Subject: Six-axis arm that can play shogi

We rent small robot arms to workshops and exhibitions, run them with our own staff and pay for every repair. We now want a six-axis arm of our own, 1,000 a year. Five of those a year go out as complete shogi players for public matches against a seated person.

The arm should reach 605 mm to the wrist centre and carry 4 kg including its tool, with the load's centre up to 90 mm in front of the flange and 70 mm off its axis. In fast moves the flange sees 120 N. Every joint should manage 250°/s, the foot 150° and the flange 320° each way. It should return to a taught point within 0.05 mm, weigh under 32 kg and meet IP40. Each motor must be replaceable singly in our workshop.

Our controllers stay: 200 V, 1,180 W of motor power in all. The foot must fit four M8 screws on a 135 mm square and two 6 mm pins 140 mm apart. The tool face is ISO 9409-1-31.5-4-M5. Tools need a gigabit line and at least 15 signal wires, and users want two switched air circuits on the forearm.

The board is 333 by 364 mm, its top 278 mm above the floor, with 86 mm free beneath. Pieces are 27 by 30 mm, up to 9 mm thick, and weigh 4 g. The machine must see the position by itself, move pieces without disturbing their neighbours, and turn them over.

With a player seated the tool may move at no more than 250 mm/s, and the arm must stop if someone comes in from either side or reaches over the board. A hand's push of 150 N must not bend the tool's outermost part. Whatever stands behind the arm should stay within 200 mm width and 850 mm height, so the audience can see.

We aim at €9,000 for an arm without its controller, and €9,000 for a set of shogi equipment.

**Design reasoning**

**What the load asks of each joint**

The worst static case is the arm stretched level. The 4 kg load weighs 39.2 N, and its centre can lie 175 mm from J5 (160 along, 70 across). It then hangs 305 + 300 + 175 = 780 mm from J2, which makes 31 N m. The links add about 41 N m by estimate, so J2 has to hold about 72 N m. J3 sees about 29 N m. At J5 the load makes 6.9 N m, or about 7.1 with the wrist's own weight. At J6 it is 39.2 N × 0.07 m = 2.7 N m.

The board sets the postures. With the tool upright, the wrist centre is 198 mm above the pad's face. Over the farthest square, lifted 110 mm, it is 558 mm from J2. Over the middle of the nearest row J3 folds to about 141°.

**Sharing out 1,180 W**

A return within 0.05 mm calls for gearing without backlash, so every joint gets a strain wave reducer with its own crossed roller bearing. The power is split 400, 400, 200, 100, 50 and 30 W from J1 to J6. With 68% efficiency the continuous torques are:

- J1: 1.27 × 80 × 0.68 = 69 N m.
- J2: 1.27 × 1.2 × 100 × 0.68 = 104 N m, but the reducer allows 87. Needed: 72.
- J3: 0.64 × 100 × 0.68 = 44 N m. Needed: 29.
- J4: 0.32 × 1.6 × 50 × 0.68 = 17 N m. Needed: 7.
- J5: the reducer allows 7.8 N m. Needed: 7.1.
- J6: 0.095 × 1.65 × 30 × 0.68 = 3.2 N m. Needed: 2.7.

The slowest joint, J2, makes 283°/s with its motor below 6,000 rpm. Every motor has a spring-applied brake to hold the arm when power fails; J2's must bear 72 / 120 = 0.6 N m, which its maker has to confirm.

**Motors beside the joints, not in line**

A 400 W motor is 110 mm long and its reducer 54.5 mm. In line they take 164.5 mm, while the upper arm is only 104 mm wide at J2. I therefore lay the motors beside the joints and drive J1 to J5 by toothed belts. At J1 this also frees the hollow reducer's middle for the cables. The wrist has no room for a belt, so a spur pair of alloy steel drives J6.

J2, J3 and J5 turn between two cheeks. A single-sided joint would be simpler, but the reducer's bore is taken by the input shaft and the harness would have to go round outside. With two cheeks, the left one holds reducer output and belt, and the right one a hollow trunnion with a ball bearing, through which the harness passes. J2 and J3 share trunnion, pilot bush and bearings, which helps the price and our customer's spares shelf.

**Five hollow castings**

Base, shoulder, upper arm, elbow housing and fork are A356, gravity die cast round sand cores, with walls of 4.5 to 5 mm and 2° of draft. Milling from solid loses: the base alone would start as a block of 244 × 188 × 181 mm, or 22 kg. Seats for reducers, bearings and seals are machined afterwards. Drive torque loads J2's twelve M4 on a 57 mm circle most: 204 N m / (0.0285 m × 12) = 600 N each at peak torque. They are of class 12.9, and a dowel clocks the joint.

ABS covers 2.2 mm thick close the pockets with belts and cables. The wrist housing is small and full of close seats, so it is milled from 6061.

**End stops**

J1 stops on a pin in a urethane sleeve, running in a groove of 77 mm radius. Peak torque gives 178 / 0.077 = 2,310 N, or about 90 MPa at the root of the 12 mm nose. J5 has a smaller pin; J2 and J3 meet urethane buffers. J4 and J6 turn more than once round, which a single fixed pin cannot allow, so only the controller limits them.

**Cables that survive the twisting**

The leads are loose, greased and bought to bear 450° of twist a metre. J4's ±270° then needs 0.6 m between clamps, which lies as a loop in the elbow. J6's ±360° would need 360 / 450 = 0.8 m, and wrist and tool have no room for that. A bought slip ring inside the tool hub carries the gigabit line and 17 conductors instead. The vacuum tube runs through its 5 mm bore and swivels at the pad's stem. Two double-solenoid valves in the forearm give the air circuits.

**Taking a piece and turning it over**

On squares of 35 × 38.4 mm a piece leaves about 8 mm to its neighbours. Fingers would have to enter that gap on both sides. A suction pad 8 mm across comes from above: 50 mm² × 0.06 MPa gives 3 N in theory, against a weight of 0.04 N. A sprung stem with 5 mm of stroke forgives errors in height.

Suction holds one face only, so a turning stand takes the piece on its heel in an 11 mm slot, and the arm fetches it by the other face. A second gripper would do the same at more cost and mass. A camera with a ring light sits 78 mm beside the pad and looks along the tool.

**Watching people, and what stands behind the arm**

A laser scanner behind the arm sees both sides, but the arm hides the player from it. A second one lies under the player's edge of the board, with its field upright between player and board. Pump and first scanner share a housing 176 mm wide, whose tower ends at 767 mm with its plug. For five sets a year it is laser-cut acrylic, cemented; a mould would never pay.

A 60 mm riser lifts the arm. Without it the farthest lifted square would be 581 mm from J2 instead of 558, close to the 605 mm limit.

**Assembly and repair**

The J1 reducer goes into the base from above, its belt drive from below. The shoulder is lowered on and screwed through its roof. Upper arm and elbow get their reducers on the bench and are then closed between their cheeks; fork, wrist and harness follow. Belts are tightened by slots in the motors' plates and bracket, and a 4 mm gauge pin sets zero at J1 to J5. The tool comes off whole through four key holes.

Motors of J2, J3 and J5 come out behind a side cover. J1 needs the base unbolted, J4 the wrist, the fork and the J4 reducer removed, and J6 the tool flange, its reducer and the wrist's cap. At J4 and J6 the leads that pass the joint must first be drawn back.

**Check against the brief**

- Reach: met, 605 mm.
- 4 kg with its offsets: met by the torques above. J5 has under a tenth in hand with the wrist's weight guessed, so the stronger reducer that it needs for fast moves must be rated higher too.
- 120 N in fast moves: missed with the load at its outer offset. There J5's 19 N m peak allows at most 19 / 0.175 = 109 N, so before release J5 must get a stronger reducer, whose peak exceeds 120 × 0.175 = 21 N m by the wrist's own share; fork and wrist may grow wider and heavier with it. The model still has the weaker reducer. J2 needs about 135 of its 204 N m and J6 120 × 0.07 = 8.4 of its 9, before what it takes to speed up the links and to spin the load about its own centre, which has to be worked out.
- Speed: met, 283°/s or more. Travel: met, foot ±170°, flange ±360°.
- Return within 0.05 mm, and IP40: to be tested. Cover seams are 0.4 mm.
- Mass: about 28 kg by estimate, to be weighed.
- Motor power and supply, foot (M8 on 135 mm, pins 140 mm apart) and tool face (four M5 on 31.5 mm): met, though the slip ring stands 38 mm out of the flange, so a tool needs a hollow hub to go over it. Gigabit line and 17 wires, two air circuits: met.
- Motors replaceable singly: met, with more work at J1, J4 and J6.
- Seeing the position: to be tested. Every square in reach, pieces lifted clear of their neighbours and turned over: met by geometry.
- 250 mm/s and stopping for people: to be tested with the controller. The player's scanner looks up under 100 mm from the last row, and a hand at 2 m/s is across in under 0.05 s, so stopping time and contact force must first be calculated.
- 150 N push: met in the tool, at worst about 110 MPa in the light bracket at its screws and 190 MPa in the camera arm beside the lens, against yields of about 190 and 275 MPa. Sideways at 118 mm it makes 18 N m, above J6's 9 N m peak, and aslant, 202 mm from J5, it can make 30 N m, above that joint's 19. Both need reducers that bear this, or the tool a coupling that gives way first; the model has neither yet.
- Behind the arm: met, 176 mm wide and 767 mm high.
- Cost: not costed; both aims of €9,000 stay open until parts are quoted. Castings, shared joint parts and acrylic panels serve it.

Weak spots still open: a runaway at full speed spends a stop's buffer, which is renewed before the joint is zeroed again; whether pin and casting survive it needs a sum. The wrist's reducers are made to order, which the buyer has yet to agree to. The leads' twist life is untested; if it falls short, their loops must grow. The last encoder gets an estimated 4.6 V where it needs 4.5, so the bus needs thicker 5 V cores unless an exact sum clears it. The controller must keep the camera off fork and base, and the arm off tower and stand.

design.py (build123d, millimetres) builds the pieces and their assembly, and ends with product, the parts list, where each made piece names the folder of its shop programs. Its other words: bodies: what moves as one, the first standing still; joins: how the copies of a body hold; joints: a tree, each at 0 in the pose drawn; holds_by: the pair that keeps a setting, or hand, or load; stops: copies that meet at the end of a range; couples: gears, screws, belts and cables; cables: drawn only; order: each copy with the way it comes from, and how far; show: about six seconds of the product at work; stands: false if it is held, hung or bolted down; mounted: what a wall, door or bench holds; beside: lies by the product; yearly: how many are made in a year; spec: the ratings, loads, sizes and flows of such a product; drives: what moves each axis; tools: tool points with their payload. Part 1 of 5:

FILE: design.py
"""Shogi robot: a six-axis arm of 605 mm reach with a camera and suction tool, its riser, pump housing and turning stand.

Each link is drawn about its own joint: x forward, y to the left (the belt side; the harness runs on the right), z along the link.
"""
import math
from collections import defaultdict, namedtuple
from functools import cache

from build123d import *


# ---- Axes
RISER_H = 60
J2_Z, UPPER_ARM, FOREARM, J4_X, FLANGE_Z = 345, 305, 300, -10, 70
POSE = {"J1": -85, "J2": 5, "J3": 140, "J4": -100, "J5": -36, "J6": 120}  # from upright, facing the board
RANGE = {"J1": (-170, 170), "J2": (-120, 120), "J3": (-125, 155), "J4": (-270, 270), "J5": (-110, 120), "J6": (-360, 360)}

# ---- Standard parts. Screws into metal go in with medium thread locker, but dry through ABS and acrylic, which it cracks; those of the reducers are of class 12.9.
PITCH = {3: 0.5, 4: 0.7, 5: 0.8, 8: 1.25, 10: 1.0, 16: 1.5}
CLEAR = {3: 3.4, 4: 4.5, 5: 5.5, 6: 6.6, 8: 9}
CAP_HEAD = {3: (5.5, 3, 2.5), 4: (7, 4, 3), 5: (8.5, 5, 4), 8: (13, 8, 6)}  # ISO 4762: diameter, height, key
BUTTON_HEAD = {3: (5.7, 1.65, 2), 4: (7.6, 2.2, 2.5)}  # ISO 7380
SLIP, TIGHT, FLAT = 0.03, 0.03, 0.5  # play and interference on a diameter; depth of a set screw's flat
N7, K5, P6 = 0.015, 0.005, 0.015  # a bearing's seat is so much under size; its journal and the diamond pin's shank are so much over
Ring = namedtuple("Ring", "bore od width")
FLOAT, RING_PLAY = 0.5, 0.01  # each reducer locates its joint, so one ring of every ball bearing slides: its end room and its play
BEARINGS = {"6810": Ring(50, 65, 7), "6808": Ring(40, 52, 7), "6902": Ring(15, 28, 7), "6706": Ring(30, 37, 4), "688": Ring(8, 16, 5)}
J1_SEAL, J4_SEAL, WASHER = Ring(100, 120, 12), Ring(65, 88, 12), Ring(8.4, 16, 1.6)
Key = namedtuple("Key", "width length depth hub end")  # its way's depth in shaft and hub, and the shaft that is left beyond it
KEYS = {14: Key(5, 12, 3, 2.3, 2), 8: Key(3, 6, 1.8, 1.4, 1)}  # by the shaft, as servo motors have them (JIS B 1301)
SET_SCREW_L, DOWEL_DEPTH = 4, {4: 6, 3: 4, 2: 4}

# ---- Strain wave units, each with its crossed roller bearing; heights count from the seat of the flange
Reducer = namedtuple("Reducer", "size od flange pcd n m body depth out_z out_d out_pcd out_n out_m pilot bore shaft in_d in_pcd in_z pin out_pin grams flats", defaults=[0])
SIZE_25 = Reducer(25, 110, 9, 102, 12, 4, 90, 27.5, 21, 76, 57, 12, 4, 38, 29, 35, 42, 35.5, -33.5, 4, 4, (1488, 420, 140))
SIZE_20 = Reducer(20, 90, 8, 84, 12, 3, 74, 28.5, 16, 62, 50, 8, 4, 38, 21, 26, 34, 27.5, -34.5, 3, 4, (1018, 246, 80))
SIZE_17 = Reducer(17, 80, 7, 74, 12, 3, 64, 28.5, 20, 54, 40, 12, 3, 28, 19, 24, 32, 25.5, -35.5, 3, 3, (714, 200, 86))
FLAT_14 = Reducer(14, 68, 6, 60, 8, 3, 52, 7, 11, 44, 31.5, 12, 3, 22, 8, 17, 17, 0, -7, 3, 2, (238, 81, 20))  # with a keyed bore
LONG_14 = FLAT_14._replace(n=4, m=4, bore=13, in_z=-14, grams=(220, 81, 16), flats=54)  # hollow, with a narrow flange, and a shaft end for a gear
GUARD_GAP, GUARD_WALL, GUARD_SEAT, GUARD_VENT = 1, 1.5, 4, 14  # a cup in the recess of a reducer's back keeps the harness off its input
PILOT_DEPTH, SPIGOT = 3.5, 2

# ---- Servo motors, each with brake and absolute encoder
Motor = namedtuple("Motor", "watts frame length pilot pcd turns m shaft shaft_l key_z torque grams")
MOTOR_400 = Motor(400, 60, 110, 50, 70, (45, 135, 225, 315), 4, 14, 24, 14, 1.27, 1600)
MOTOR_200 = MOTOR_400._replace(watts=200, length=94, torque=0.64, grams=1200)
MOTOR_50 = Motor(50, 38, 72, 30, 45, (45, 135, 225, 315), 3, 8, 14, 7.5, 0.16, 500)
MOTOR_100 = MOTOR_50._replace(watts=100, length=84, shaft_l=18, key_z=12.5, torque=0.32, grams=620)
MOTOR_30 = Motor(30, 30, 62, 18, 24, (60, 240), 3, 6, 11, None, 0.095, 230)
MOTOR_FLANGE, MOTOR_SOCKETS = 4.2, {"power": (-2, 6), "bus in": (2.5, 8), "bus out": (2.5, 4)}  # across the motor, and from its end

# ---- Belts (HTD) and the J6 gears; each belt has one flanged pulley and one plain
Belt = namedtuple("Belt", "pitch width teeth driver driven height")  # height: its middle above the motor's flange
J1_BELT, J2_BELT, J3_BELT = Belt(5, 9, 80, 40, 40, MOTOR_400.key_z), Belt(5, 9, 69, 20, 24, MOTOR_400.key_z), Belt(5, 9, 86, 24, 24, MOTOR_200.key_z)
J4_BELT, J5_BELT = Belt(3, 6, 59, 25, 40, MOTOR_100.key_z), Belt(3, 6, 88, 25, 25, MOTOR_50.key_z)
Tooth = namedtuple("Tooth", "line depth width back rim length screw")  # pitch line over the pulley, groove, belt's back, pulley's rim, length and set screw
HTD = {5: Tooth(0.57, 2.2, 3.4, 1.2, 1.2, 13, 4), 3: Tooth(0.38, 1.3, 2, 0.8, 0.7, 8, 3)}
MODULE, PINION_TEETH, GEAR_TEETH, GEAR_W, GEAR_Z, BACKLASH = 0.8, 20, 33, 6, 34, 0.05  # the pair runs in the reducers' grease


def polar(r, degrees, about=(0, 0)):
    return about[0] + r * math.cos(math.radians(degrees)), about[1] + r * math.sin(math.radians(degrees))


def bolt_circle(d, n, about=(0, 0)):
    """n spots on a circle, half a step off the axes."""
    return [polar(d / 2, 360 * (k + 0.5) / n, about) for k in range(n)]


def both_sides(*spots):
    return [(way * u, v) for u, v in spots for way in (1, -1)]


def grid(du, dv, about=(0, 0)):
    return [(about[0] + a * du / 2, about[1] + b * dv / 2) for a, b in ((1, 1), (-1, 1), (-1, -1), (1, -1))]


def pitch_radii(belt):
    return [n * belt.pitch / math.tau for n in (belt.driver, belt.driven)]


def centres(belt):
    """The distance between a belt's pulleys."""
    r1, r2 = pitch_radii(belt)
    free = (belt.teeth * belt.pitch - math.pi * (r1 + r2)) / 4
    return free + math.sqrt(free**2 - (r2 - r1) ** 2 / 2)


# ---- Castings and covers. An outline is a string drawn taut round circles (u, v, radius), anticlockwise; a negative radius is a hollow.
DRAFT, WALL, RIB_D, ROOT_R, STOCK, PRINT = 2, 4.5, 26, 2.5, 1.5, 15  # degrees; cast wall, ribs and the cheeks' roots; machining stock and core prints
COVER_WALL, SEAM, WELL_D, WELL_FLOOR, COVER_BOSS = 2.2, 0.4, 6.2, 2.5, 10.5
# The end stops bear their drives' peak torque. A runaway at full speed spends them: the buffer is then renewed, and the joint set to zero again.
Stop = namedtuple("Stop", "r angle shank seat sleeve depth")  # at J1 and J5 a pin in a urethane sleeve runs in an arc groove
J1_STOP, J5_STOP = Stop(77, 143, 16, 20, Ring(12, 20, 12), 12), Stop(28, 270, 12, 4, Ring(8, 11, 4), 3.5)
STOPS, STOP_PLAY, STOP_HEAD, STOP_HEAD_H, OVERRUN = {"J1": J1_STOP, "J5": J5_STOP}, 0.5, 14, 1, 0.5
STOP_PAD = (14, 24, 3)  # J3, and J2 leaning back, end on urethane pads that lie on the castings
STOP_BAR_L, STOP_BAR_Y, BAR_SLEEVE = 120, 38, J1_STOP.sleeve._replace(bore=11.5)  # J2 leaning forward ends on two sleeves, stretched over a bar from ear to ear
# A gauge pin goes through both links of a joint when that is at zero. At J6 a gauge squares the flange's pin hole to the wrist's sides.
ZERO_PIN, J1_ZERO, PIVOT_ZERO, J4_ZERO, J5_ZERO = 4, (0, -J1_STOP.r), 41, (32, -43), 31  # under the right-hand covers
BACK_FACE, J1_BACK_FACE_D, J4_BACK_FACE_D = 3, 66, 47  # seats of the screw heads inside the two necks
OVAL, OVAL_SCREWS, OVAL_SCREW = (44, 20, 0.5), both_sides((12.5, 0)), Ring(2.2, 4.2, 1.8)  # the screw's shank, head and head's height

# Base
BASE_R, BASE_H, BASE_REAR, BASE_REAR_H, BASE_WALL, BASE_FLOOR, BASE_DECK = 94, 181, -150, 172, 5, 10, 8
BASE_PLAN = ((0, 0, BASE_R), (BASE_REAR + 13, 62, 13), (BASE_REAR + 13, -62, 13))
FOOT, FOOT_H, NICHE_W, NICHE_H, NICHE_Y = 162, 16, 28, 112, 56
FOOT_HOLES, FOOT_PINS = grid(135, 135), [(0, 70), (0, -70)]
FOOT_PIN_D, FOOT_PIN_L, FOOT_PIN_IN, DIAMOND_LAND, DIAMOND_FLANK = 6, 16, 10.5, 1, 30  # one pin is round, the other a diamond pin that only clocks the base
J1_SEAT, J1_PLATE_Z, J1_PLATE_T, J1_PLATE_FEET, J1_FOOT_D, J1_PULLEY_BORE = 139, 62, 9, 3, 11, 48
J1_MOTOR_Z = J1_PLATE_Z - J1_PLATE_T
GUARD_POSTS, GUARD_POST_H, GUARD_CLAMP_Y = grid(60, 80), 22, 27  # a plate under the J1 pulley, with the harness clamped to it
BELT_GUARD_Z = J1_MOTOR_Z - GUARD_POST_H
J1_MOTOR = (-centres(J1_BELT), 0)
J1_PLATE_SCREWS = [(58, 41), (-62, 41), (-62, -41), (58, -41)]
FLOOR_OPENING, BOTTOM_LAP, BOTTOM_SUNK = (-138, 68, -48, 48), 9, 5
BOTTOM_SCREWS = [(x, y) for x in (-115, -35, 35) for y in (53, -53)]
REAR_WINDOW, REAR_PANEL, REAR_T, SHEET = (-52, 52, 36, 148), (-60, 60, 24, 160), 3, 2
PANEL_SCREWS = [(y, z) for y in (-48, 0, 48) for z in (30, 154)]
SOCKET_AT, SOCKET_FLANGE, SOCKET_CUTOUT, SOCKET_HOLES = (33.5, 92), (43, 113, 5), (35, 82), grid(32, 103)  # rectangular connector, size 16 B
UNIONS_AT, UNION_D, UNION_PITCH, LOCK_NUT_H = [(-41, 79), (-41, 94)], 8, 0.75, 4
EARTH_AT, EARTH_M, EARTH_NUT, TERMINAL_T, TERMINAL_L = (-8, 75), 5, (8, 4.7), 0.8, 11
BOARD_AT, BOARD_SIZE, BOARD_HOLES, SPACER_H = (-19, 124), (60, 44, 1.6), grid(52, 36), 8
BOARD_PLUGS = {"supply": (20, 4), "encoders": (-20, 4), "battery": (-3, -13)}
BATTERY_AT, BATTERY_HOLES, BATTERY_EAR = (-18, 53), both_sides((29.5, 0)), 2.5  # battery and board lie behind the rear panel

# Shoulder
SHOULDER_Z, SKIRT_Z, SHOULDER_SEAT, EAR_R, SHOULDER_EDGE, OVAL_Z = 182, 190, 66, 60, 9, 220
ROOF_Z, ROOF_SLOPE = 276, 38  # the saddle falls away so that the upper arm can lean 120 degrees
ROOF_HOLE, ROOF_CAP_D, PRY_NOTCH = 68, 76, (8, 2.5)  # the J1 screws are driven through a capped hole in the saddle
FLARE, EAVE, RIDGE = [(x, ROOF_Z - x * math.tan(math.radians(ROOF_SLOPE)) - r / math.cos(math.radians(ROOF_SLOPE)), r) for x, r in ((101, -40), (110, 10), (0, 30))]
SHOULDER_FOOT = ((-EAVE[0], *EAVE[1:]), (-EAVE[0], 150, 10), (EAVE[0], 150, 10), EAVE)
SHOULDER_SIDE = ((0, J2_Z, EAR_R), (-FLARE[0], *FLARE[1:]), *SHOULDER_FOOT, FLARE)
SADDLE = (RIDGE, *SHOULDER_FOOT)
EAR_POCKET = ((0, J2_Z, 53.5), (-44, 203, 10), (44, 203, 10))
EAR_SCREWS = [(0, J2_Z + 51.5), *both_sides((50, 357), (52.5, 285), (53, 231), (53, 208))]
SHOULDER_RIBS = both_sides((62, 186))  # across the floor from ear to ear
J1_OUT, NECK_FLOOR, J1_TUBE_HEAD, J1_TUBE_L = J1_SEAT + SIZE_25.out_z, 8, 44, 138
J2_MOTOR, EAR_WINDOW = (0, J2_Z - centres(J2_BELT)), ((20, 214, 9), (37, 214, 9), (36, 228, 9), (20, 240, 9))
BARREL_Y, PAD_Y, CHEEK_Y, FLOOR_Y = 52, 53, 54, 61  # at J2 and J3: the inner link's side; the cheek's pad, inside and pocket floor
EAR_RUN, CHEEK_RUN, HARNESS_Y, CLAMP_HOLES = (30, 224), (-17, 142), -74, [(0, 15), (0, -15)]  # where the harness enters ear and cheek

# Upper arm
ARM_SEAT, ARM_COVER_H, ARM_COVER_ROLL, ARM_EDGE, ARM_STEP = 68, 21, 22, 5, 29
ARM_TOP, ARM_WAIST = (0, UPPER_ARM, 55), (-17, 152, 53)
ARM_SIDE = ((0, 0, 63.5), (135, 133, -100), ARM_TOP, ARM_WAIST, (-161, 62, -100))
ARM_BRIDGE = ((64, 61, 10), (-22, 160, 36), (-46, 185, 10), (-66, 171, 10), (-100, -100, 10), (70, -100, 10))
ARM_RIBS = [(0, -60), (-62, 122)]  # ribs that tie the two sides together
ARM_BACK, ARM_BACK_HOLES = -68, [(28, 126), (-28, 126), (40, 115)]  # threads for a user's fittings, blanked by set screws
ARM_SIDE_SCREWS, SPOT_FACE = grid(70, 28, (-13, 81)), 1  # four more on each side, blanked by button screws
SCOOP_R, SCOOP_L = 69.5, 70  # lets the fork roll with the elbow fully folded
ARM_LEAN = math.degrees(math.atan2(-ARM_WAIST[0], UPPER_ARM - ARM_WAIST[1]))
ARM_COVER_L = math.dist(ARM_TOP[:2], ARM_WAIST[:2])
ARM_COVER = ((0, 0, ARM_TOP[2] - 2.5), (0, -ARM_COVER_L, ARM_WAIST[2] - 2.5))
ARM_COVER_SCREWS = both_sides((38, 26), (45.5, -58), (44.5, -122))
ARM_RIM, J3_MOTOR = 6.2, polar(centres(J3_BELT), 270 - ARM_LEAN, ARM_TOP)
BIG_PLATE = ((25, 25, 7), (13, 37, 6), (-13, 37, 6), (-25, 25, 7), (-25, -25, 7), (-13, -37, 6), (13, -37, 6), (25, -25, 7))
BIG_PLATE_SLOTS, BIG_PLATE_T, TENSION = grid(22, 74), 4, 3

# Elbow housing
ELBOW_R, ELBOW_END, FOREARM_R, FOREARM_EDGE = 58, 164, 48, 10
ELBOW_RELIEF = ((-151, 61, 200), (240, 148, -200))  # a shallow hollow in the front, so that only the stop pad meets it
ELBOW_SIDE = ((0, 0, ELBOW_R), *ELBOW_RELIEF, (J4_X + FOREARM_R - 23.5, ELBOW_END + 30, 20), (J4_X - FOREARM_R + 20, ELBOW_END + 30, 20))
LID_SEAT, LID_FROM, LID_TO, LID_OVAL_Z = -48.5, -10, 133, 85
LID_SCREWS, LID_WINDOW = both_sides((26, -3), (30, 126)), (-43, 43, 4, 120)
ANVIL_Y, ANVIL_Z = 13, 106  # a tongue of the casting stands in the cover's end, and meets the rear stop pad
STRUT_SCREWS, STRUT_CLAMP_AT = both_sides((10, -3)), (-7, 31)  # carries the harness clamp
J4_SEAT, J4_MOTOR_Z, J4_BEARING, LEDGE_X, LEDGE_Z = 135, 81, -36, -45, 106.5
J4_MOTOR = polar(centres(J4_BELT), J4_BEARING, (J4_X, 0))
BRACKET_SCREWS, VALVE_SCREWS = [(-33.5, 112), (-23, 112)], [(35, 112), (24, 112)]
BRACKET_SIDES, BRACKET_END, BRACKET_T = (-40, -15), 118, 3
VALVE_OUTLETS, OUTLET_D, OUTLET_WINDOW = grid(8, 8, (0, LID_OVAL_Z)), 7.5, 16.5  # four 4 mm air lines for the user, under the oval plate

# Fork
FORK_ROOT, FORK_Y, FORK_R, FORK_SEAT = ELBOW_END + 1 - FOREARM, 47.5, 41, 37
FORK_COLLAR, J4_OUT, FORK_NECK_FLOOR, J4_TUBE_HEAD, J4_TUBE_L = FORK_ROOT + 7, J4_SEAT + SIZE_17.out_z - FOREARM, 7, 32, 82
FORK_SIDE = ((0, 0, FORK_R), (18.5 - FOREARM_R, FORK_ROOT - 30, 20), (FOREARM_R - 18.5, FORK_ROOT - 30, 20))
FORK_FLANK = ((BARREL_Y - 10, -200, 10), (BARREL_Y - 60, -85, 60), (FORK_Y + 60, -45, -60), (FORK_Y - 10, 60, 10))
SLOT_Y, SLOT_END, SLOT_HOLE, FORK_PAD, FORK_FLOOR = 28.5, -65, 48, 28, 33
FORK_POCKET = ((0, 0, 36), (-34.5, -117, 7), (34.5, -117, 7))
FORK_SCREWS = both_sides((24, 24), (36, -45), (39.5, -120))
J5_LEAN = 10
J5_MOTOR, FORK_WINDOW, FORK_RUN, FORK_HARNESS_Y = polar(centres(J5_BELT), 270 + J5_LEAN), (-30, 36, -113, -73), (-16, -92), -40.5
SMALL_PLATE = ((25.5, 17, 4.5), (-15, 15, 5), (-26, 0, 4.5), (-15, -15, 5), (25.5, -17, 4.5))
SMALL_PLATE_SLOTS = [(24.5, 17), (24.5, -17), (-25, 0)]

# Wrist and flange
WRIST_Y, WRIST_TAIL, WRIST_CAP_H, WRIST_EDGE, NOSE_Z, J6_SEAT = 27, -37, 12, 3, 42, 48
WRIST_SIDE = ((18, -27, 22), (10, 16, 30), (28.5, 50, 6), (-28.5, 50, 6), (-10, 16, 30), (-18, -27, 22))
WRIST_ROOM, J6_MOTOR_Z, GEAR_FLOOR, J6_BEARING = (-26, 12, -21, 8), 29, 33, -19
J6_MOTOR = polar(MODULE * (PINION_TEETH + GEAR_TEETH) / 2, J6_BEARING)
CAP_SCREWS = both_sides((26, 17))
FLANGE_T = FLANGE_Z - J6_SEAT - LONG_14.out_z
FLANGE_D, FLANGE_BORE, FLANGE_BORE_DEPTH, FLANGE_PCD, FLANGE_PIN = 40, 20, 6, 31.5, 5  # ISO 9409-1-31.5-4-M5
FLANGE_SCREWS = [polar(LONG_14.out_pcd / 2, a) for a in (75, 105, 165, 195, 255, 285)]
J6_TUBE_HEAD, J6_TUBE_HEAD_H, J6_TUBE_D, J6_TUBE_BORE, J6_TUBE_L = 16, 3, 11.8, 10, 38  # the tube stands still in the wrist
J6_TUBE_Z, J6_TUBE_PLAY, J6_TUBE_NOTCH = GEAR_FLOOR - J6_TUBE_HEAD_H, 0.2, 3  # the flange turns round its end, whose two notches hold the slip ring's shaft

# The slip ring stands in the flange's centre bore, inside the tool's hub; heights count from the flange
SLIP_RING, SLIP_RING_SPIGOT, SLIP_RING_NECK, SLIP_RING_TOP = Ring(5, 22, 31), 5, 15, 38
SLIP_RING_SHAFT, SLIP_RING_FLOOR, SLIP_RING_EARS, SLIP_RING_PLAY = 15, 3, (8, 32, 2), 0.3  # its ears are shut in between the flange and a slot in the hub

# Pilot bushes and trunnions
Pivot = namedtuple("Pivot", "reducer belt motor side pad floor small large spigot pcd flange m zero")
J2_PIVOT = Pivot(SIZE_25, J2_BELT, MOTOR_400, BARREL_Y, PAD_Y, FLOOR_Y, "6902", "6808", 53, 63, 3, 4, PIVOT_ZERO)
J3_PIVOT = J2_PIVOT._replace(reducer=SIZE_20, belt=J3_BELT, motor=MOTOR_200)
J5_PIVOT = Pivot(FLAT_14, J5_BELT, MOTOR_50, WRIST_Y, FORK_PAD, FORK_FLOOR, "688", "6706", 38, 46, 2, 3, J5_ZERO)
BUSH_LIP, BUSH_FIT, INPUT_FLANGE = 1.5, 1.0016, 4  # a steel bush is 0.16% over its aluminium seat
BUSH_CLOSES = {"6902": 0.03, "688": 0.02}  # its bore closes by so much when it is pressed in, and is ground so much larger

# ---- Tool; heights count from the flange
HUB_AF, HUB_H, HUB_NECK, HUB_NECK_D, HUB_BORE, CAMERA_ARM_T = 66, 32, 9, 62, 16, 5  # the camera's plugs pass the bore
HUB_RECESS = 42  # holds the heads of the tool's screws, round the slip ring
TOOL_SCREWS, TOOL_SCREW_SUNK, KEY_HOLE = bolt_circle(FLANGE_PCD, 4), 14, 6  # a key reaches them through disc and camera arm: the tool comes off whole
POST_D, POST_BORE, POST_L, POSTS = 8, 5, 59, bolt_circle(52, 4)
DISC_D, DISC_T, DISC_Z = 66, 6, HUB_H + CAMERA_ARM_T + POST_L
CAMERA_X, CAMERA_W, CAMERA_L, CAMERA_HOLES, C_MOUNT = -78, 40, 46, grid(31, 31), 25.4
CAMERA_SIGNALS = (-12, -4)  # its second plug
LIGHT, LIGHT_Z, LIGHT_HOLES = Ring(50, 80, 16), 86, [(8, 8), (-8, 8)]
LIGHT_X, LIGHT_BRACKET_W, LIGHT_BRACKET_T, LIGHT_FLANGE = CAMERA_X - LIGHT.od / 2, 40, 4, 21
LIGHT_BRACKET_SCREWS = [(LIGHT_X + 15, 11), (LIGHT_X + 15, -11)]
LENS_RING_D, LENS_GAP = 40, 1  # the bracket's leg is cut back round the lens's focus ring
STEM_M, STEM_OUT, STEM_STROKE, STEM_TOP, PAD_D, PAD_H = 10, 18, 5, 28, 8, 8

# ---- Pump housing, turning stand, board and table, on the floor
PANEL, HOUSING_W, HOUSING_FRONT, HOUSING_REAR, DECK_Z = 5, 176, 125, 555, 265
TOWER_Y, TOWER_Z, BAND_Z, BAND_H, BAND_L, NOTCH = 388, 765, 534, 30, 155, (158, 247)
INNER_W, TOWER_L, TRAY_L = HOUSING_W - 2 * PANEL, HOUSING_REAR - TOWER_Y - 2 * PANEL, 300
PUMP_FEET, PUMP_MOUNT, SCANNER_HOLES, VENT_D, INLET_D, INLET_Z = grid(64, 90), 15, [(25, 0), (-25, 0)], 36, 16, 70
CLEAT, CLEAT_T, CLEAT_HEIGHTS, BACK_PLAY = 20, 10, (30, 510, 590, 730), 1  # the back is screwed on, to reach pump and scanner
TRAY_CLIP_X, TRAY_CLIP_YS = -72, (258, 450)  # hold the lead of the player's scanner
TRAY_ANCHORS, HOUSING_FOOT = grid(120, 260), 40  # four M8 floor anchors hold tray and feet down
SCANNER_W, SCANNER_H, SCANNER_Y = 80, 55, -22  # its head looks out through the open slot that is the tower's black band
SLOT_WEB_X, SLOT_WEB_L = 47, 50  # two webs carry the tower's top, in the scanner's blind quarter
CURTAIN_Y, CURTAIN_Z, CURTAIN_T, CURTAIN_ANCHORS = -505, 43, 3, [(40, 25), (40, -25)]  # a second scanner lies under the player's edge of the board
STAND_AT, STAND_W, STAND_H, BAR, NEST = (378, -28), 176, 254, 25, (76, 25, 22)
STAND_BOLTS, NEST_BOLTS, SENSORS = both_sides(((STAND_W - BAR) / 2, 0)), both_sides((30, 0)), both_sides((9, 0))
STAND_ANCHORS, SPLITTER_SCREWS, SPLITTER_H, CLIP_HEIGHTS, CLIP_OUT = both_sides((48, 0)), both_sides((20, 0)), 14, (80, 125, 170), 4
NEST_SLOT, NEST_FLOOR, NEST_LEAD = (34, 11), 2, 2  # a piece stands in it on its heel
SHOGI_W, SHOGI_L, SHOGI_T, SHOGI_TOP, SHOGI_Y, SHOGI_MARGIN = 333, 364, 192, 278, -352, 9
TABLE_AT, TABLE, TABLE_LEG = (-267, -281), (190, 220), 28
PIECE_T, PIECE_L, PIECE_HEEL = 7, 30, 9.1  # all forty pieces have one size


# ---- Modelling helpers
UP = (Align.CENTER, Align.CENTER, Align.MIN)
DOWN = (Align.CENTER, Align.CENTER, Align.MAX)


def contour(circles, inset=0.0):
    """The face inside a string drawn taut round the circles."""
    rings = [(Vector(u, v), r - inset) for u, v, r in circles]
    normals = [math.atan2((b - a).Y, (b - a).X) - math.acos((ra - rb) / (b - a).length) for (a, ra), (b, rb) in zip(rings, rings[1:] + rings[:1])]
    arcs = []
    for k, (centre, r) in enumerate(rings):
        sweep = (normals[k] - normals[k - 1]) % math.tau - (math.tau if r < 0 else 0)
        arcs.append([centre + Vector(math.cos(t), math.sin(t)) * r for t in (normals[k - 1] + sweep * f for f in (0, 0.5, 1))])
    return Face(Wire([edge for a, b in zip(arcs, arcs[1:] + arcs[:1]) for edge in (Edge.make_three_point_arc(*a), Edge.make_line(a[2], b[0]))]))


def side(y):
    """The plane at y on which (u, v) is (x, z)."""
    return Plane.XZ.offset(-y)


def across(face, y0, y1, mode=Mode.ADD):
    """Extrudes a side view from y0 to y1."""
    return extrude(side(y0) * face, amount=y1 - y0, dir=(0, 1, 0), mode=mode)


def drafted(face, half):
    """A side view drawn out to both sides of the parting at y = 0, with draft."""
    with BuildPart() as slab:
        extrude(Plane.XZ * face, amount=half, taper=DRAFT)
        mirror(about=Plane.XZ)
    return slab.part


def block(x0, x1, y0, y1, z0, z1, mode=Mode.ADD):
    with Locations(((x0 + x1) / 2, (y0 + y1) / 2, (z0 + z1) / 2)):
        Box(abs(x1 - x0), abs(y1 - y0), abs(z1 - z0), mode=mode)


def window(u0, u1, v0, v1, r=6.5):
    """A rectangle with round corners, as a face."""
    return contour([(u, v, r) for u, v in grid(u1 - u0 - 2 * r, v1 - v0 - 2 * r, ((u0 + u1) / 2, (v0 + v1) / 2))])


def upright(face, z0, z1, mode=Mode.ADD):
    """Extrudes a plan view from z0 to z1."""
    return extrude(Plane.XY.offset(z0) * face, amount=z1 - z0, dir=(0, 0, 1), mode=mode)


def laid(spots, at, degrees):
    """The spots, turned and moved to a place in their plane."""
    return [polar(math.hypot(u, v), math.degrees(math.atan2(v, u)) + degrees, at) for u, v in spots]


def heading(start, end):
    return math.degrees(math.atan2(end[1] - start[1], end[0] - start[0]))


def on_z(z, spots=((0, 0),), way=1):
    """Places (x, y) on a face at z that looks up or down."""
    return [Location((x, y, z), (0 if way > 0 else 180, 0, 0)) for x, y in spots]


def on_y(y, spots=((0, 0),), way=None):
    """Places (x, z) on a face at y that looks outward."""
    return [Location((x, y, z), (-90 if (way or y) > 0 else 90, 0, 0)) for x, z in spots]


def on_x(x, spots):
    """Places (y, z) on a face at x that looks outward."""
    return [Location((x, y, z), (0, 90 if x > 0 else -90, 0)) for y, z in spots]


def on_flank(a, b, along):
    """The place on the straight between two circles of a side view, so far from the first, that looks outward."""
    normal = heading(a, b) - math.degrees(math.acos((a[2] - b[2]) / math.dist(a[:2], b[:2])))
    x, z = polar(along, normal + 90, polar(a[2], normal, a))
    return Pos(x, 0, z) * Rot(0, 90 - normal, 0)


def boss(places, d, depth, mode=Mode.ADD):
    """Cylinders that reach down from the places."""
    with Locations(*places):
        Cylinder(d / 2, depth, align=DOWN, mode=mode)


def turned(profile, mode=Mode.ADD):
    """Revolves a profile of (diameter, z) about z."""
    revolve(Face(Wire.make_polygon([(d / 2, 0, z) for d, z in profile])), Axis.Z, mode=mode)


def corners(part, keep=lambda p: True):
    """The edges at which faces meet at more than 20 degrees, among those whose middle passes keep."""
    faces = defaultdict(list)
    for face in part.faces():
        for edge in face.edges():
            faces[edge].append(face)
    return [e for e, f in faces.items() if len(f) == 2 and keep(e @ 0.5) and f[0].normal_at(e @ 0.5).get_angle(f[1].normal_at(e @ 0.5)) > 20]


# One line of a piece's hole table. kind: drill, tap, ream, sink (a milled counterbore) or seat (bored H7, with a lead-in); cored: the cast hole before it
Holes = namedtuple("Holes", "name kind places d depth cored", defaults=[0])
LEAD_IN = 0.5


def bore(places, d, depth):
    boss(places, d, depth, Mode.SUBTRACT)


def cut_holes(table):
    for holes in table:
        d, depth = holes.d, holes.depth
        mouth = [(d + 2 * LEAD_IN, 0), (d, -LEAD_IN)] if holes.kind == "seat" else [(d, 0)]
        foot = [(0, -depth)]
        if holes.kind == "tap":  # the tap drill goes two pitches deeper than the thread
            pitch = PITCH[d]
            core, deeper = round(d - pitch, 1), depth + 2 * pitch
            foot = [(core, -depth), (core, -deeper), (0, -deeper)]
        with BuildPart(mode=Mode.PRIVATE) as cutter:
            turned([(0, 0), *mouth, (d, -depth), *foot])
        with Locations(*holes.places):
            add(cutter.part, mode=Mode.SUBTRACT)


def plate(outline, holes=(), slots=()):
    """A flat outline less round holes (spots, diameter) and slots along u (spots, width)."""
    with BuildSketch() as flat:
        add(outline)
        for spots, d in holes:
            with Locations(*spots):
                Circle(d / 2, mode=Mode.SUBTRACT)
        for spots, d in slots:
            with Locations(*spots):
                SlotCenterToCenter(TENSION, d, mode=Mode.SUBTRACT)
    return flat.face()


# ---- Skins: the outer body of each link, or the same body a wall further in
@cache
def base_skin(inset=0.0, stock=0.0):
    with BuildPart() as skin:
        upright(contour([(u - stock * (u < 0), v, r) for u, v, r in BASE_PLAN], inset), -8, BASE_H + 20)
        turned([(0, -10), (360, -10), (360, BASE_REAR_H - inset), (2 * BASE_R - 28, BASE_H + 3 - inset), (0, BASE_H + 3 - inset)], Mode.INTERSECT)
        fillet(corners(skin.part, lambda p: p.Z > BASE_REAR_H - 10), 4)
    return skin.part


@cache
def shoulder_skin(inset=0.0):
    r, top = BASE_R - inset, J2_Z + EAR_R + 5
    with BuildPart() as skin:
        with BuildSketch(Plane.YZ):
            with BuildLine():
                Polyline((r - 4, top), (0, top), (0, SHOULDER_Z - 8), (r, SHOULDER_Z - 8))
                TangentArc((r, SHOULDER_Z - 8), (r - 4, top), tangent=(0, 1))
            make_face()
        revolve(axis=Axis.Z)
        add(drafted(contour(SHOULDER_SIDE, inset), BASE_R + 5), mode=Mode.INTERSECT)
        fillet(corners(skin.part, lambda p: p.Z > SHOULDER_Z), SHOULDER_EDGE - inset)
    return skin.part


@cache
def arm_skin(seat):
    x, z, r = ARM_WAIST
    slope = math.tan(math.radians(ARM_STEP))
    with BuildPart() as cheeks:  # the arm is wide only where it clears the shoulder's ears
        with Locations(*on_y(seat, [(x, z + 1)]), *on_y(-seat, [(x, z + 1)])):
            Cone(r + slope * ARM_SEAT, r + slope * (ARM_SEAT - seat), seat, align=DOWN)
        block(-100, 100, -seat, seat, z + 1, UPPER_ARM + 100)
        add(drafted(contour(ARM_SIDE), seat + 1), mode=Mode.INTERSECT)
    with BuildPart() as skin:
        add(drafted(contour(ARM_SIDE), BARREL_Y))
        fillet(corners(skin.part), ARM_EDGE)
        add(cheeks.part)
    return skin.part


@cache
def elbow_skin(inset=0.0):
    with BuildPart() as skin:
        add(drafted(contour(ELBOW_SIDE, inset), BARREL_Y - inset))
        fillet(corners(skin.part), FOREARM_EDGE - inset)
    return skin.part


@cache
def fork_skin(inset=0.0):
    with BuildPart() as skin:
        add(drafted(contour(FORK_SIDE, inset), BARREL_Y + 2))
        extrude(Plane.YZ * contour([*FORK_FLANK, *((-y, z, r) for y, z, r in FORK_FLANK[::-1])], inset), amount=60, both=True, mode=Mode.INTERSECT)
        fillet(corners(skin.part), FOREARM_EDGE - inset)
    return skin.part


def dome(outline, height, roll, inset=0.0):
    """A crowned cover on z = 0: its edge rises with draft and rolls over to the top."""
    first, last, sections = math.radians(4), math.radians(86), []
    for k in range(9):
        t = first + (last - first) * k / 8
        normal = Vector(height * math.cos(t), roll * math.sin(t)).normalized()
        rise = height * (math.sin(t) - math.sin(first)) / (math.sin(last) - math.sin(first))
        sections.append(Pos(0, 0, rise - inset * normal.Y) * contour(outline, roll * (1 - math.cos(t)) + inset * normal.X))
    return Solid.make_loft([face.outer_wire() for face in sections])


# ---- Features that the links share
def pocket_outline(outline, screws, inset=0.0):
    """The pocket under a cover, with a boss left at each of its screws."""
    with BuildSketch() as pocket:
        add(contour(outline, inset))
        with Locations(*screws):
            Circle(4, mode=Mode.SUBTRACT)
        offset(amount=-4.2)
        offset(amount=4.2)
    return pocket.face()


def cast_pockets(outline, screws, seat, floor, inset=0.0):
    """Sinks that pocket into both cheeks as the die leaves it."""
    top, depth = seat + STOCK, seat - floor
    with BuildPart(mode=Mode.PRIVATE) as hollow:
        extrude(side(top) * contour(outline, inset + 1), amount=depth, taper=5)
        with Locations(*on_y(top, screws)):
            Cone(5.5, 5, depth, align=DOWN, mode=Mode.SUBTRACT)
        mirror(about=Plane.XZ)
    add(hollow.part, mode=Mode.SUBTRACT)


def motor_window(motor, at, degrees):
    """The opening through which a motor goes in, with room to tighten its belt."""
    r = motor.frame // 8
    return contour([(u, v, r) for u, v in laid(grid(motor.frame + TENSION - 2 * r, motor.frame + 2 - 2 * r), at, degrees)])


def stop_spot(stop):
    return polar(stop.r, stop.angle)


def stop_groove(joint, stock=0.0):
    stop = STOPS[joint]
    past = OVERRUN - math.degrees(STOP_PLAY / stop.r)
    start, end = (polar(stop.r, stop.angle + limit + way * past) for limit, way in zip(RANGE[joint], (-1, 1)))
    with BuildSketch() as groove:
        SlotArc(Edge.make_three_point_arc(start, stop_spot(stop), end), stop.sleeve.od + 2 * (STOP_PLAY - stock))
    return groove.face()


def stop_bar_spot():
    """Where the bar lies whose sleeves meet the upper arm's front."""
    front = Pos(0, 0, J2_Z) * Rot(0, RANGE["J2"][1] + OVERRUN, 0) * on_flank(*ARM_SIDE[:2], 60)
    x, _, z = (front * Pos(0, 0, J1_STOP.sleeve.od / 2 - STOP_BAR_Y * math.tan(math.radians(DRAFT)))).position
    return round(x, 1), round(z, 1)


def housing_dowel(unit, at=(0, 0)):
    return [polar(unit.pcd / 2, 180, at)]


def output_dowel(unit, at=(0, 0)):
    return [polar(unit.out_pcd / 2, 0, at)]


def clamp_spots(start, end):
    """The screws of the harness clamp half-way along a cheek."""
    return laid(CLAMP_HOLES, ((start[0] + end[0]) / 2, (start[1] + end[1]) / 2), heading(start, end))


def cheek_holes(pivot, at, seat, screws, motor_spots, run):
    """The holes of a fork's two cheeks round a joint at (x, z)."""
    unit, floor, web = pivot.reducer, pivot.floor, pivot.floor - pivot.side + 1
    return [
        Holes("pilot bush seat", "seat", on_y(floor, [at]), unit.pilot, web, unit.pilot - 2 * STOCK),
        Holes("output screws", "drill", on_y(floor, bolt_circle(unit.out_pcd, unit.out_n, at)), CLEAR[unit.out_m], web),
        Holes("output dowel", "ream", on_y(floor, output_dowel(unit, at)), unit.out_pin, web),
        Holes("motor plate screws", "tap", on_y(floor, motor_spots), pivot.m, pivot.m + 5.5),
        Holes("zero gauge", "ream", on_y(-floor, [(at[0], at[1] + pivot.zero)]), ZERO_PIN, web),
        Holes("trunnion seat", "seat", on_y(-floor, [at]), pivot.spigot, web, pivot.spigot - 2 * STOCK),
        Holes("trunnion screws", "tap", on_y(-floor, bolt_circle(pivot.pcd, 4, at)), pivot.m, web),
        Holes("harness clamp screws", "tap", on_y(-floor, clamp_spots(run, at)), 3, web),
        Holes("cover screws", "tap", on_y(seat, screws) + on_y(-seat, screws), 3, 6.5),
    ]


def barrel_holes(pivot, cored=True):
    """The holes of the link that turns between the cheeks: reducer on the left, support bearing on the right."""
    unit, bearing, seat = pivot.reducer, BEARINGS[pivot.large], pivot.pad - pivot.reducer.out_z
    return [
        Holes("reducer pocket", "sink", on_y(pivot.side), unit.od + 1, pivot.side - seat, cored * (unit.body - 2 * STOCK)),
        Holes("reducer seat", "seat", on_y(seat), unit.body, 11 if cored else unit.depth + 0.3, cored * (unit.body - 2 * STOCK)),
        Holes("reducer screws", "tap", on_y(seat, bolt_circle(unit.pcd, unit.n)), unit.m, unit.m + 4),
        Holes("reducer dowel", "ream", on_y(seat, housing_dowel(unit)), unit.pin, DOWEL_DEPTH[unit.pin]),
        Holes("zero gauge", "ream", on_y(-pivot.side, [(0, pivot.zero)]), ZERO_PIN, ZERO_PIN),
        Holes("support bearing seat", "seat", on_y(-pivot.side), bearing.od - N7, bearing.width, cored * (bearing.od - 7)),
        Holes("harness passage", "sink", on_y(-pivot.side), bearing.od - bearing.width / 2, 11, cored * (bearing.od - 7)),
    ]


def neck_holes(unit, face, floor, head):
    """The holes in the neck that sits on a hollow reducer's output."""
    return [
        Holes("output pilot", "seat", on_z(face - SPIGOT, way=-1), unit.out_d, SPIGOT, head - 5),
        Holes("cable tube seat", "seat", on_z(face, way=-1), head, floor - 2, head - 5),
        Holes("cable passage", "sink", on_z(face, way=-1), head - 2, floor + STOCK + 1, head - 5),
        Holes("output screws", "drill", on_z(face, bolt_circle(unit.out_pcd, unit.out_n), -1), CLEAR[unit.out_m], floor + STOCK),
        Holes("output dowel", "ream", on_z(face, output_dowel(unit), -1), unit.out_pin, floor + STOCK),
    ]


def nose_holes(unit, seal, mouth, seat, at=(0, 0)):
    """The well for a hollow reducer and its lip seal."""
    return [
        Holes("lip seal seat", "seat", on_z(mouth, [at]), seal.od, seal.width, unit.od - 2),
        Holes("reducer well", "sink", on_z(mouth - seal.width, [at]), unit.pcd + 11, mouth - seal.width - seat, unit.body - 2 * STOCK),
        Holes("reducer seat", "seat", on_z(seat, [at]), unit.body, 11, unit.body - 2 * STOCK),
        Holes("reducer screws", "tap", on_z(seat, bolt_circle(unit.pcd, unit.n, at)), unit.m, 2 * unit.m),
        Holes("reducer dowel", "ream", on_z(seat, housing_dowel(unit, at)), unit.pin, DOWEL_DEPTH[unit.pin]),
    ]


def gap_core(outline, floor, pivot, at, half, reach):
    """The core between two cheeks, less the pad for the reducer's output, with a print through each cheek."""
    with BuildPart() as core:
        across(outline, -half, half)
        if floor:
            add(drafted(contour(floor), half + 5), mode=Mode.SUBTRACT)
        fillet(corners(core.part, lambda p: not floor or outline.outer_wire().distance_to((p.X, p.Z, 0)) > 1), ROOT_R)
        with Locations(*on_y(half, [at])):  # its sloping edge leads the reducer on
            Cone(pivot.reducer.out_d / 2 - 2, pivot.reducer.out_d / 2 + 2 * (half - pivot.pad), half - pivot.pad + 1, align=DOWN, mode=Mode.SUBTRACT)
        if not floor:  # boss for the J5 stop pin
            bore(on_y(-half, [stop_spot(J5_STOP)]), J5_STOP.shank + 5, half - pivot.pad)
        boss(on_y(reach + PRINT, [at]), pivot.reducer.pilot - 2 * STOCK, reach)
        boss(on_y(-reach - PRINT, [at]), pivot.spigot - 2 * STOCK, reach)
    return core.part


def barrel_prints(pivot):
    """Adds the prints that leave a barrel's reducer pocket and bearing hole."""
    unit, reach = pivot.reducer, pivot.side + PRINT
    boss(on_y(reach), unit.od + 1 - 2 * STOCK, reach - pivot.pad + unit.out_z - STOCK)
    boss(on_y(reach), unit.body - 2 * STOCK, reach)
    boss(on_y(-reach), BEARINGS[pivot.large].od - 7, reach)


def face_pad(pivot, at):
    bore(on_y(pivot.pad, [at]), pivot.reducer.out_d + 2, 3)


def stock_wedge(x0, x1, z0, z1, half):
    """Trims a casting to its machining stock, which grows toward the parting for draft."""
    more = 1 + half * math.tan(math.radians(DRAFT))
    add(drafted(window(x0 - more, x1 + more, z0 - more, z1 + more, more + 0.5), half + 1), mode=Mode.INTERSECT)


# ---- Base
@cache
def base_casting():
    """The body that the die forms, and its sand core."""
    niches = [contour([(x, NICHE_H - 10, 10), (x - NICHE_W / 2 + 3, FOOT_H + 4, 3), (x + NICHE_W / 2 - 3, FOOT_H + 4, 3)]) for x in {x for x, y in FOOT_HOLES}]
    with BuildPart() as foot:
        upright(window(-FOOT / 2, FOOT / 2 + 5, -FOOT / 2, FOOT / 2, 16), -8, FOOT_H + 8)
        stock_wedge(-FOOT, FOOT / 2 - 3, -10, FOOT_H + 1, BASE_R)
    with BuildPart() as recesses:
        for niche in niches:
            extrude(side(-NICHE_Y) * niche, amount=BASE_R - NICHE_Y, taper=-1.2)
        mirror(about=Plane.XZ)
    with BuildPart() as body:
        add(base_skin(stock=4.5))
        add(foot.part)
        stock_wedge(BASE_REAR + 1, BASE_R, 0, BASE_H + 10, BASE_R)
        add(recesses.part, mode=Mode.SUBTRACT)
    with BuildPart() as core:
        add(base_skin(BASE_WALL))
        block(BASE_REAR + 7, BASE_R, -BASE_R, BASE_R, BASE_FLOOR, BASE_H - BASE_DECK, Mode.INTERSECT)
        for x, y in FOOT_HOLES:
            wall = window(x - NICHE_W / 2 - BASE_WALL, x + NICHE_W / 2 + BASE_WALL, -20, NICHE_H + BASE_WALL + 1, 15)
            across(wall, *sorted((math.copysign(NICHE_Y - BASE_WALL, y), math.copysign(BASE_R, y))), Mode.SUBTRACT)
        for x, y in J1_PLATE_SCREWS:
            upright(contour([(x, y, 6), (x, math.copysign(NICHE_Y, y), 7)]), J1_PLATE_Z + J1_PLATE_FEET - STOCK, J1_PLATE_Z + J1_PLATE_FEET + 8, Mode.SUBTRACT)
        turned([(0, J1_SEAT - 10), (SIZE_25.od + 6, J1_SEAT - 10), (J1_SEAL.od + 12, BASE_H), (0, BASE_H)], Mode.SUBTRACT)
        bore(on_z(BASE_H), 2 * (BASE_R - 2), J1_STOP.depth + WALL)  # the deck dips under the stop groove
        upright(stop_groove("J1", STOCK), BASE_H - J1_STOP.depth + STOCK, BASE_H + PRINT)
        boss(on_z(BASE_H + PRINT), SIZE_25.od - 2, BASE_H + PRINT - J1_SEAT - STOCK)
        boss(on_z(BASE_H + PRINT), 2 * BASE_R + 4, PRINT - STOCK)
        boss(on_z(BASE_H), SIZE_25.body - 2 * STOCK, BASE_H / 2)
        upright(window(*FLOOR_OPENING), -PRINT, BASE_FLOOR + 1)
        extrude(Plane.YZ.offset(BASE_REAR - PRINT) * window(*REAR_WINDOW), amount=PRINT + 8)
    return body.part, [core.part]


def bottom_outline(play=0.0):
    x0, x1, y0, y1 = FLOOR_OPENING
    return window(x0 - 4 - play, x1 + 4 + play, y0 - BOTTOM_LAP - play, y1 + BOTTOM_LAP + play, 12 + play)


def bolt_seat(x):
    return window(x - 12, x + 12, FOOT_H, FOOT_H + 12, 4.2)


def base_holes():
    return [
        *nose_holes(SIZE_25, J1_SEAL, BASE_H, J1_SEAT),
        Holes("foot bolts", "drill", on_z(0, FOOT_HOLES, -1), 10, FOOT_H + 2),
        Holes("locating pins", "ream", on_z(0, FOOT_PINS, -1), FOOT_PIN_D, 6.5),
        Holes("bottom plate screws", "tap", on_z(BOTTOM_SUNK, BOTTOM_SCREWS, -1), 4, 7),
        Holes("drive plate seats", "sink", on_z(J1_PLATE_Z, J1_PLATE_SCREWS, -1), 13, J1_PLATE_FEET),
        Holes("drive plate screws", "tap", on_z(J1_PLATE_Z + J1_PLATE_FEET, J1_PLATE_SCREWS, -1), 4, 9.5),
        Holes("zero gauge", "ream", on_z(BASE_H - J1_STOP.depth, [J1_ZERO]), ZERO_PIN, WALL + 1),
        Holes("rear panel screws", "tap", on_x(BASE_REAR, PANEL_SCREWS), 4, 8.5),
    ]


@cache
def make_base():
    body, cores = base_casting()
    with BuildPart() as base:
        add(body)
        add(cores, mode=Mode.SUBTRACT)
        block(BASE_REAR, FOOT, -FOOT, FOOT, 0, BASE_H, Mode.INTERSECT)  # foot, deck and rear are faced
        upright(bottom_outline(0.5), 0, BOTTOM_SUNK, Mode.SUBTRACT)
        for x, y in FOOT_HOLES:
            across(bolt_seat(x), *sorted((math.copysign(NICHE_Y + 2, y), math.copysign(BASE_R, y))), Mode.SUBTRACT)
        upright(stop_groove("J1"), BASE_H - J1_STOP.depth, BASE_H, Mode.SUBTRACT)
        cut_holes(base_holes())
    return base.part

# ---- Shoulder
def under_roof(depth):
    """All that lies more than depth under the saddle."""
    return Pos(0, 0, -depth) * drafted(contour(SADDLE), CHEEK_Y + 5)


@cache
def shoulder_casting():
    with BuildPart() as neck:
        boss(on_z(SHOULDER_Z), J1_SEAL.bore + 2 * STOCK, SHOULDER_Z - J1_OUT + SPIGOT + 5)
        stock_wedge(-BASE_R, BASE_R, J1_OUT - SPIGOT, J2_Z, J1_SEAL.bore / 2 + 2)
    with BuildPart() as body:
        add(shoulder_skin())
        stock_wedge(-BASE_R, BASE_R, SHOULDER_Z, 2 * J2_Z, BASE_R)
        for way in (1, -1):  # the covers' seats, over the skirt
            step = [(SHOULDER_SEAT + STOCK, 2 * J2_Z), (SHOULDER_SEAT + STOCK, SKIRT_Z + 2), (BASE_R + 1, SKIRT_Z + 1), (BASE_R + 1, 2 * J2_Z)]
            extrude(Face(Wire.make_polygon([(0, way * y, z) for y, z in step])), amount=BASE_R, both=True, mode=Mode.SUBTRACT)
        add(neck.part)
        cast_pockets(EAR_POCKET, EAR_SCREWS, SHOULDER_SEAT, FLOOR_Y)
    with BuildPart() as recess:  # for the roof cap
        boss(on_z(ROOF_Z + 2), ROOF_CAP_D, ROOF_CAP_D)
        add(under_roof(2), mode=Mode.SUBTRACT)
    with BuildPart() as core:
        upright(Face(Wire.make_circle(BASE_R - WALL - 1)), SHOULDER_Z + WALL, ROOF_Z)
        add(drafted(contour(SADDLE, WALL), PAD_Y), mode=Mode.INTERSECT)
        bore(on_y(CHEEK_Y, SHOULDER_RIBS), RIB_D, 2 * CHEEK_Y)
        bore(on_z(SHOULDER_Z, [stop_spot(J1_STOP)], -1), J1_STOP.shank + 12, J1_STOP.seat + 3)  # boss for the stop pin
        floor, room = J1_OUT + NECK_FLOOR + 1, J1_SEAL.bore - 2 * WALL
        turned([(0, floor), (room - 6, floor), (room, floor + 3), (room, SHOULDER_Z + 2), (room + 10, SHOULDER_Z + 7), (0, SHOULDER_Z + 7)])
        boss(on_z(SHOULDER_Z), J1_TUBE_HEAD - 5, SHOULDER_Z - J1_OUT + PRINT + 5)
        boss(on_z(ROOF_Z + 2), ROOF_HOLE, ROOF_HOLE)
        add(recess.part)
        across(motor_window(MOTOR_400, J2_MOTOR, 90), FLOOR_Y - MOTOR_FLANGE - 0.3, SHOULDER_SEAT + PRINT)
        across(Pos(*J2_MOTOR) * stator_outline(MOTOR_400.frame + 2), -PAD_Y + 1, SHOULDER_SEAT)
        across(contour(EAR_WINDOW), -SHOULDER_SEAT - PRINT, 0)
        add(gap_core(window(-105, 105, SKIRT_Z, J2_Z + EAR_R + PRINT), SADDLE, J2_PIVOT, (0, J2_Z), CHEEK_Y, SHOULDER_SEAT))
    return body.part, [core.part]


def shoulder_holes():
    return [
        *neck_holes(SIZE_25, J1_OUT, NECK_FLOOR, J1_TUBE_HEAD),
        *cheek_holes(J2_PIVOT, (0, J2_Z), SHOULDER_SEAT, EAR_SCREWS, laid(BIG_PLATE_SLOTS, J2_MOTOR, 90), EAR_RUN),
        Holes("stop pin", "seat", on_z(SHOULDER_Z, [stop_spot(J1_STOP)], -1), J1_STOP.shank, J1_STOP.seat),
        Holes("J1 zero gauge", "ream", on_z(SHOULDER_Z, [J1_ZERO], -1), ZERO_PIN, SKIRT_Z - SHOULDER_Z + 3),
        Holes("stop bar", "ream", on_y(FLOOR_Y, [stop_bar_spot()]), J1_STOP.sleeve.bore, FLOOR_Y - BARREL_Y),
        Holes("stop bar's press seat", "ream", on_y(-FLOOR_Y, [stop_bar_spot()]), J1_STOP.sleeve.bore - TIGHT, FLOOR_Y - BARREL_Y),
    ]


@cache
def make_shoulder():
    body, cores = shoulder_casting()
    with BuildPart() as shoulder:
        add(body)
        add(cores, mode=Mode.SUBTRACT)
        neck, end = J1_SEAL.bore, J1_OUT - SPIGOT
        turned([(0, end), (neck - 2, end), (neck, end + 1), (neck, SHOULDER_Z), (200, SHOULDER_Z), (200, end - 10), (0, end - 10)], Mode.SUBTRACT)
        for way in (1, -1):
            block(-BASE_R, BASE_R, way * SHOULDER_SEAT, way * 100, SKIRT_Z, 2 * J2_Z, Mode.SUBTRACT)
            across(pocket_outline(EAR_POCKET, EAR_SCREWS), *sorted((way * FLOOR_Y, way * SHOULDER_SEAT)), Mode.SUBTRACT)
        face_pad(J2_PIVOT, (0, J2_Z))
        bore(on_z(J1_OUT + NECK_FLOOR, way=-1), J1_BACK_FACE_D, BACK_FACE)
        cut_holes(shoulder_holes())
    return shoulder.part


# ---- Upper arm
ARM_SCREWS = laid(ARM_COVER_SCREWS, ARM_TOP, -ARM_LEAN)


def fork_sweep(more=0.0):
    """The room in which the fork rolls, before the upper arm, with J3 at its end."""
    with BuildPart() as sweep:
        boss([Pos(0, 0, UPPER_ARM) * Rot(0, RANGE["J3"][1], 0) * Pos(J4_X, 0, ELBOW_END + SCOOP_L)], 2 * (SCOOP_R + more), SCOOP_L + 1 + more)
        fillet(corners(sweep.part), ROOT_R + more)
        block(0, ARM_TOP[2], -BARREL_Y, BARREL_Y, 0, UPPER_ARM, Mode.INTERSECT)
    return sweep.part


@cache
def upper_arm_casting():
    with BuildPart() as body:
        add(arm_skin(ARM_SEAT + STOCK))
        cast_pockets((ARM_TOP, ARM_WAIST), ARM_SCREWS, ARM_SEAT, FLOOR_Y, ARM_RIM)
    with BuildPart() as room:
        add(drafted(contour(ARM_SIDE, WALL), BARREL_Y - WALL))
        fillet(corners(room.part), 3)
        with Locations(Location((ARM_WAIST[0], 0, ARM_WAIST[1]), (90, 0, 0))):
            Cylinder(ARM_WAIST[2] - 9, 2 * PAD_Y)
        add(drafted(contour(ARM_BRIDGE, WALL), CHEEK_Y), mode=Mode.INTERSECT)
        bore(on_y(BARREL_Y, [(0, -4)]), SIZE_25.od + 18, SIZE_25.out_z + 9)
        bore(on_y(-BARREL_Y), 2 * PIVOT_ZERO + 15, 10)
        bore(on_y(CHEEK_Y, ARM_RIBS), RIB_D, 2 * CHEEK_Y)
        add(fork_sweep(WALL), mode=Mode.SUBTRACT)
        barrel_prints(J2_PIVOT)
        across(motor_window(MOTOR_200, J3_MOTOR, 90 - ARM_LEAN), FLOOR_Y - MOTOR_FLANGE - 0.3, ARM_SEAT + PRINT)
        across(Pos(*J3_MOTOR) * Rot(0, 0, -ARM_LEAN) * stator_outline(MOTOR_200.frame + 1.5), 0, ARM_SEAT)
        ramp = Face(Wire.make_polygon([(ARM_WAIST[0], y, z) for y, z in ((-40, 92), (2 - FLOOR_Y, 112), (-ARM_SEAT - PRINT, 112), (-ARM_SEAT - PRINT, 170), (-40, 170))]))
        extrude(ramp, amount=18, both=True)  # the harness climbs from the barrel into the right cheek
    with BuildPart() as gap:
        add(gap_core(window(-85, 85, 100, UPPER_ARM + ARM_TOP[2] + PRINT), ARM_BRIDGE, J3_PIVOT, ARM_TOP[:2], CHEEK_Y, ARM_SEAT))
        add(fork_sweep())
    return body.part, [room.part, gap.part]


def upper_arm_holes():
    sides = on_y(BARREL_Y, ARM_SIDE_SCREWS) + on_y(-BARREL_Y, ARM_SIDE_SCREWS)
    return [
        *barrel_holes(J2_PIVOT),
        Holes("side screws' heads", "sink", sides, WELL_D, SPOT_FACE),
        Holes("side screws", "tap", sides, 3, WALL + 1.5),
        *cheek_holes(J3_PIVOT, ARM_TOP[:2], ARM_SEAT, ARM_SCREWS, laid(BIG_PLATE_SLOTS, J3_MOTOR, 90 - ARM_LEAN), CHEEK_RUN),
    ]


def arm_back_holes():
    return [Holes("user's threads", "tap", on_x(ARM_BACK, ARM_BACK_HOLES), 4, 8.5)]


@cache
def make_upper_arm():
    body, cores = upper_arm_casting()
    with BuildPart() as arm:
        add(body)
        add(cores, mode=Mode.SUBTRACT)
        block(-100, 100, -ARM_SEAT, ARM_SEAT, -100, 2 * UPPER_ARM, Mode.INTERSECT)
        for way in (1, -1):
            across(pocket_outline((ARM_TOP, ARM_WAIST), ARM_SCREWS, ARM_RIM), *sorted((way * FLOOR_Y, way * ARM_SEAT)), Mode.SUBTRACT)
        face_pad(J3_PIVOT, ARM_TOP[:2])
        cut_holes(upper_arm_holes() + arm_back_holes())
    return arm.part


# ---- Elbow housing
@cache
def elbow_casting():
    with BuildPart() as body:
        add(elbow_skin())
        stock_wedge(-100, 100, -100, ELBOW_END, BARREL_Y)
    with BuildPart() as core:
        add(elbow_skin(WALL))
        block(-100, 100, -100, 100, -100, J4_SEAT - 9, Mode.INTERSECT)
        bore(on_y(-BARREL_Y, [(0, -8)]), 2 * PIVOT_ZERO + 30, 7)
        bore(on_y(-BARREL_Y), BEARINGS[J3_PIVOT.large].od + 12, 8.5)
        for z0, z1 in ((LID_FROM - 30, LID_WINDOW[2] - 1), (LID_WINDOW[3] + 1, J4_SEAT)):  # sills for the cover's screws
            block(-ELBOW_R, LID_SEAT + 7, -BARREL_Y, BARREL_Y, z0, z1, Mode.SUBTRACT)
        extrude(Plane.YZ.offset(-ELBOW_R - PRINT) * window(*LID_WINDOW, 3), amount=PRINT + 20)
        bore(on_y(BARREL_Y, [(0, -6)]), SIZE_20.od + 22, SIZE_20.out_z + 8)
        block(-ELBOW_R - PRINT, LID_SEAT - STOCK, -BARREL_Y - 5, BARREL_Y + 5, LID_FROM + STOCK, LID_TO - STOCK)
        block(-ELBOW_R - 0.5, LID_SEAT - STOCK, -ANVIL_Y, ANVIL_Y, ANVIL_Z, LID_TO, Mode.SUBTRACT)
        for way in (1, -1):  # ledges for the motor bracket and the valves
            block(LEDGE_X - 1, LEDGE_X + 6, way * 19, way * BARREL_Y, LEDGE_Z, J4_SEAT, Mode.SUBTRACT)
        barrel_prints(J3_PIVOT)
        boss(on_z(ELBOW_END + PRINT, [(J4_X, 0)]), SIZE_17.od - 2, ELBOW_END + PRINT - J4_SEAT - STOCK)
        boss(on_z(ELBOW_END, [(J4_X, 0)]), SIZE_17.body - 2 * STOCK, 50)
        boss(on_z(J4_SEAT - 10, [(J4_X, 0)]), SIZE_17.body + 3, 20)
    return body.part, [core.part]


def ledge_outlines():
    return [window(*sorted((way * ANVIL_Y, way * (LID_WINDOW[1] - 0.3))), LEDGE_Z - 6, LID_WINDOW[3] - 0.3, 4.2) for way in (1, -1)]


def lid_seats():
    """The cover's seat: before the tongue, and on each side of it."""
    edge = BARREL_Y + 10
    return [window(-edge, edge, LID_FROM, ANVIL_Z, 9.5), *(window(*sorted((way * ANVIL_Y, way * edge)), ANVIL_Z - 20, LID_TO, 4.2) for way in (1, -1))]


def elbow_holes():
    return [
        *barrel_holes(J3_PIVOT),
        *nose_holes(SIZE_17, J4_SEAL, ELBOW_END, J4_SEAT, (J4_X, 0)),
        Holes("J4 zero gauge", "ream", on_z(ELBOW_END, laid([J4_ZERO], (J4_X, 0), 0)), ZERO_PIN, ZERO_PIN),
        Holes("cover screws", "tap", on_x(LID_SEAT, LID_SCREWS), 3, 6.5),
        Holes("strut screws", "tap", on_x(LID_SEAT, STRUT_SCREWS), 3, 8.5),
        Holes("bracket and valve screws", "tap", on_x(LEDGE_X, BRACKET_SCREWS + VALVE_SCREWS), 4, 7.5),
    ]


@cache
def make_elbow_housing():
    body, cores = elbow_casting()
    with BuildPart() as elbow:
        add(body)
        add(cores, mode=Mode.SUBTRACT)
        block(-100, 100, -100, 100, -100, ELBOW_END, Mode.INTERSECT)
        for outlines, floor in ((lid_seats(), LID_SEAT), (ledge_outlines(), LEDGE_X)):
            for outline in outlines:
                extrude(Plane.YZ.offset(floor) * outline, amount=-PRINT, mode=Mode.SUBTRACT)
        cut_holes(elbow_holes())
    return elbow.part
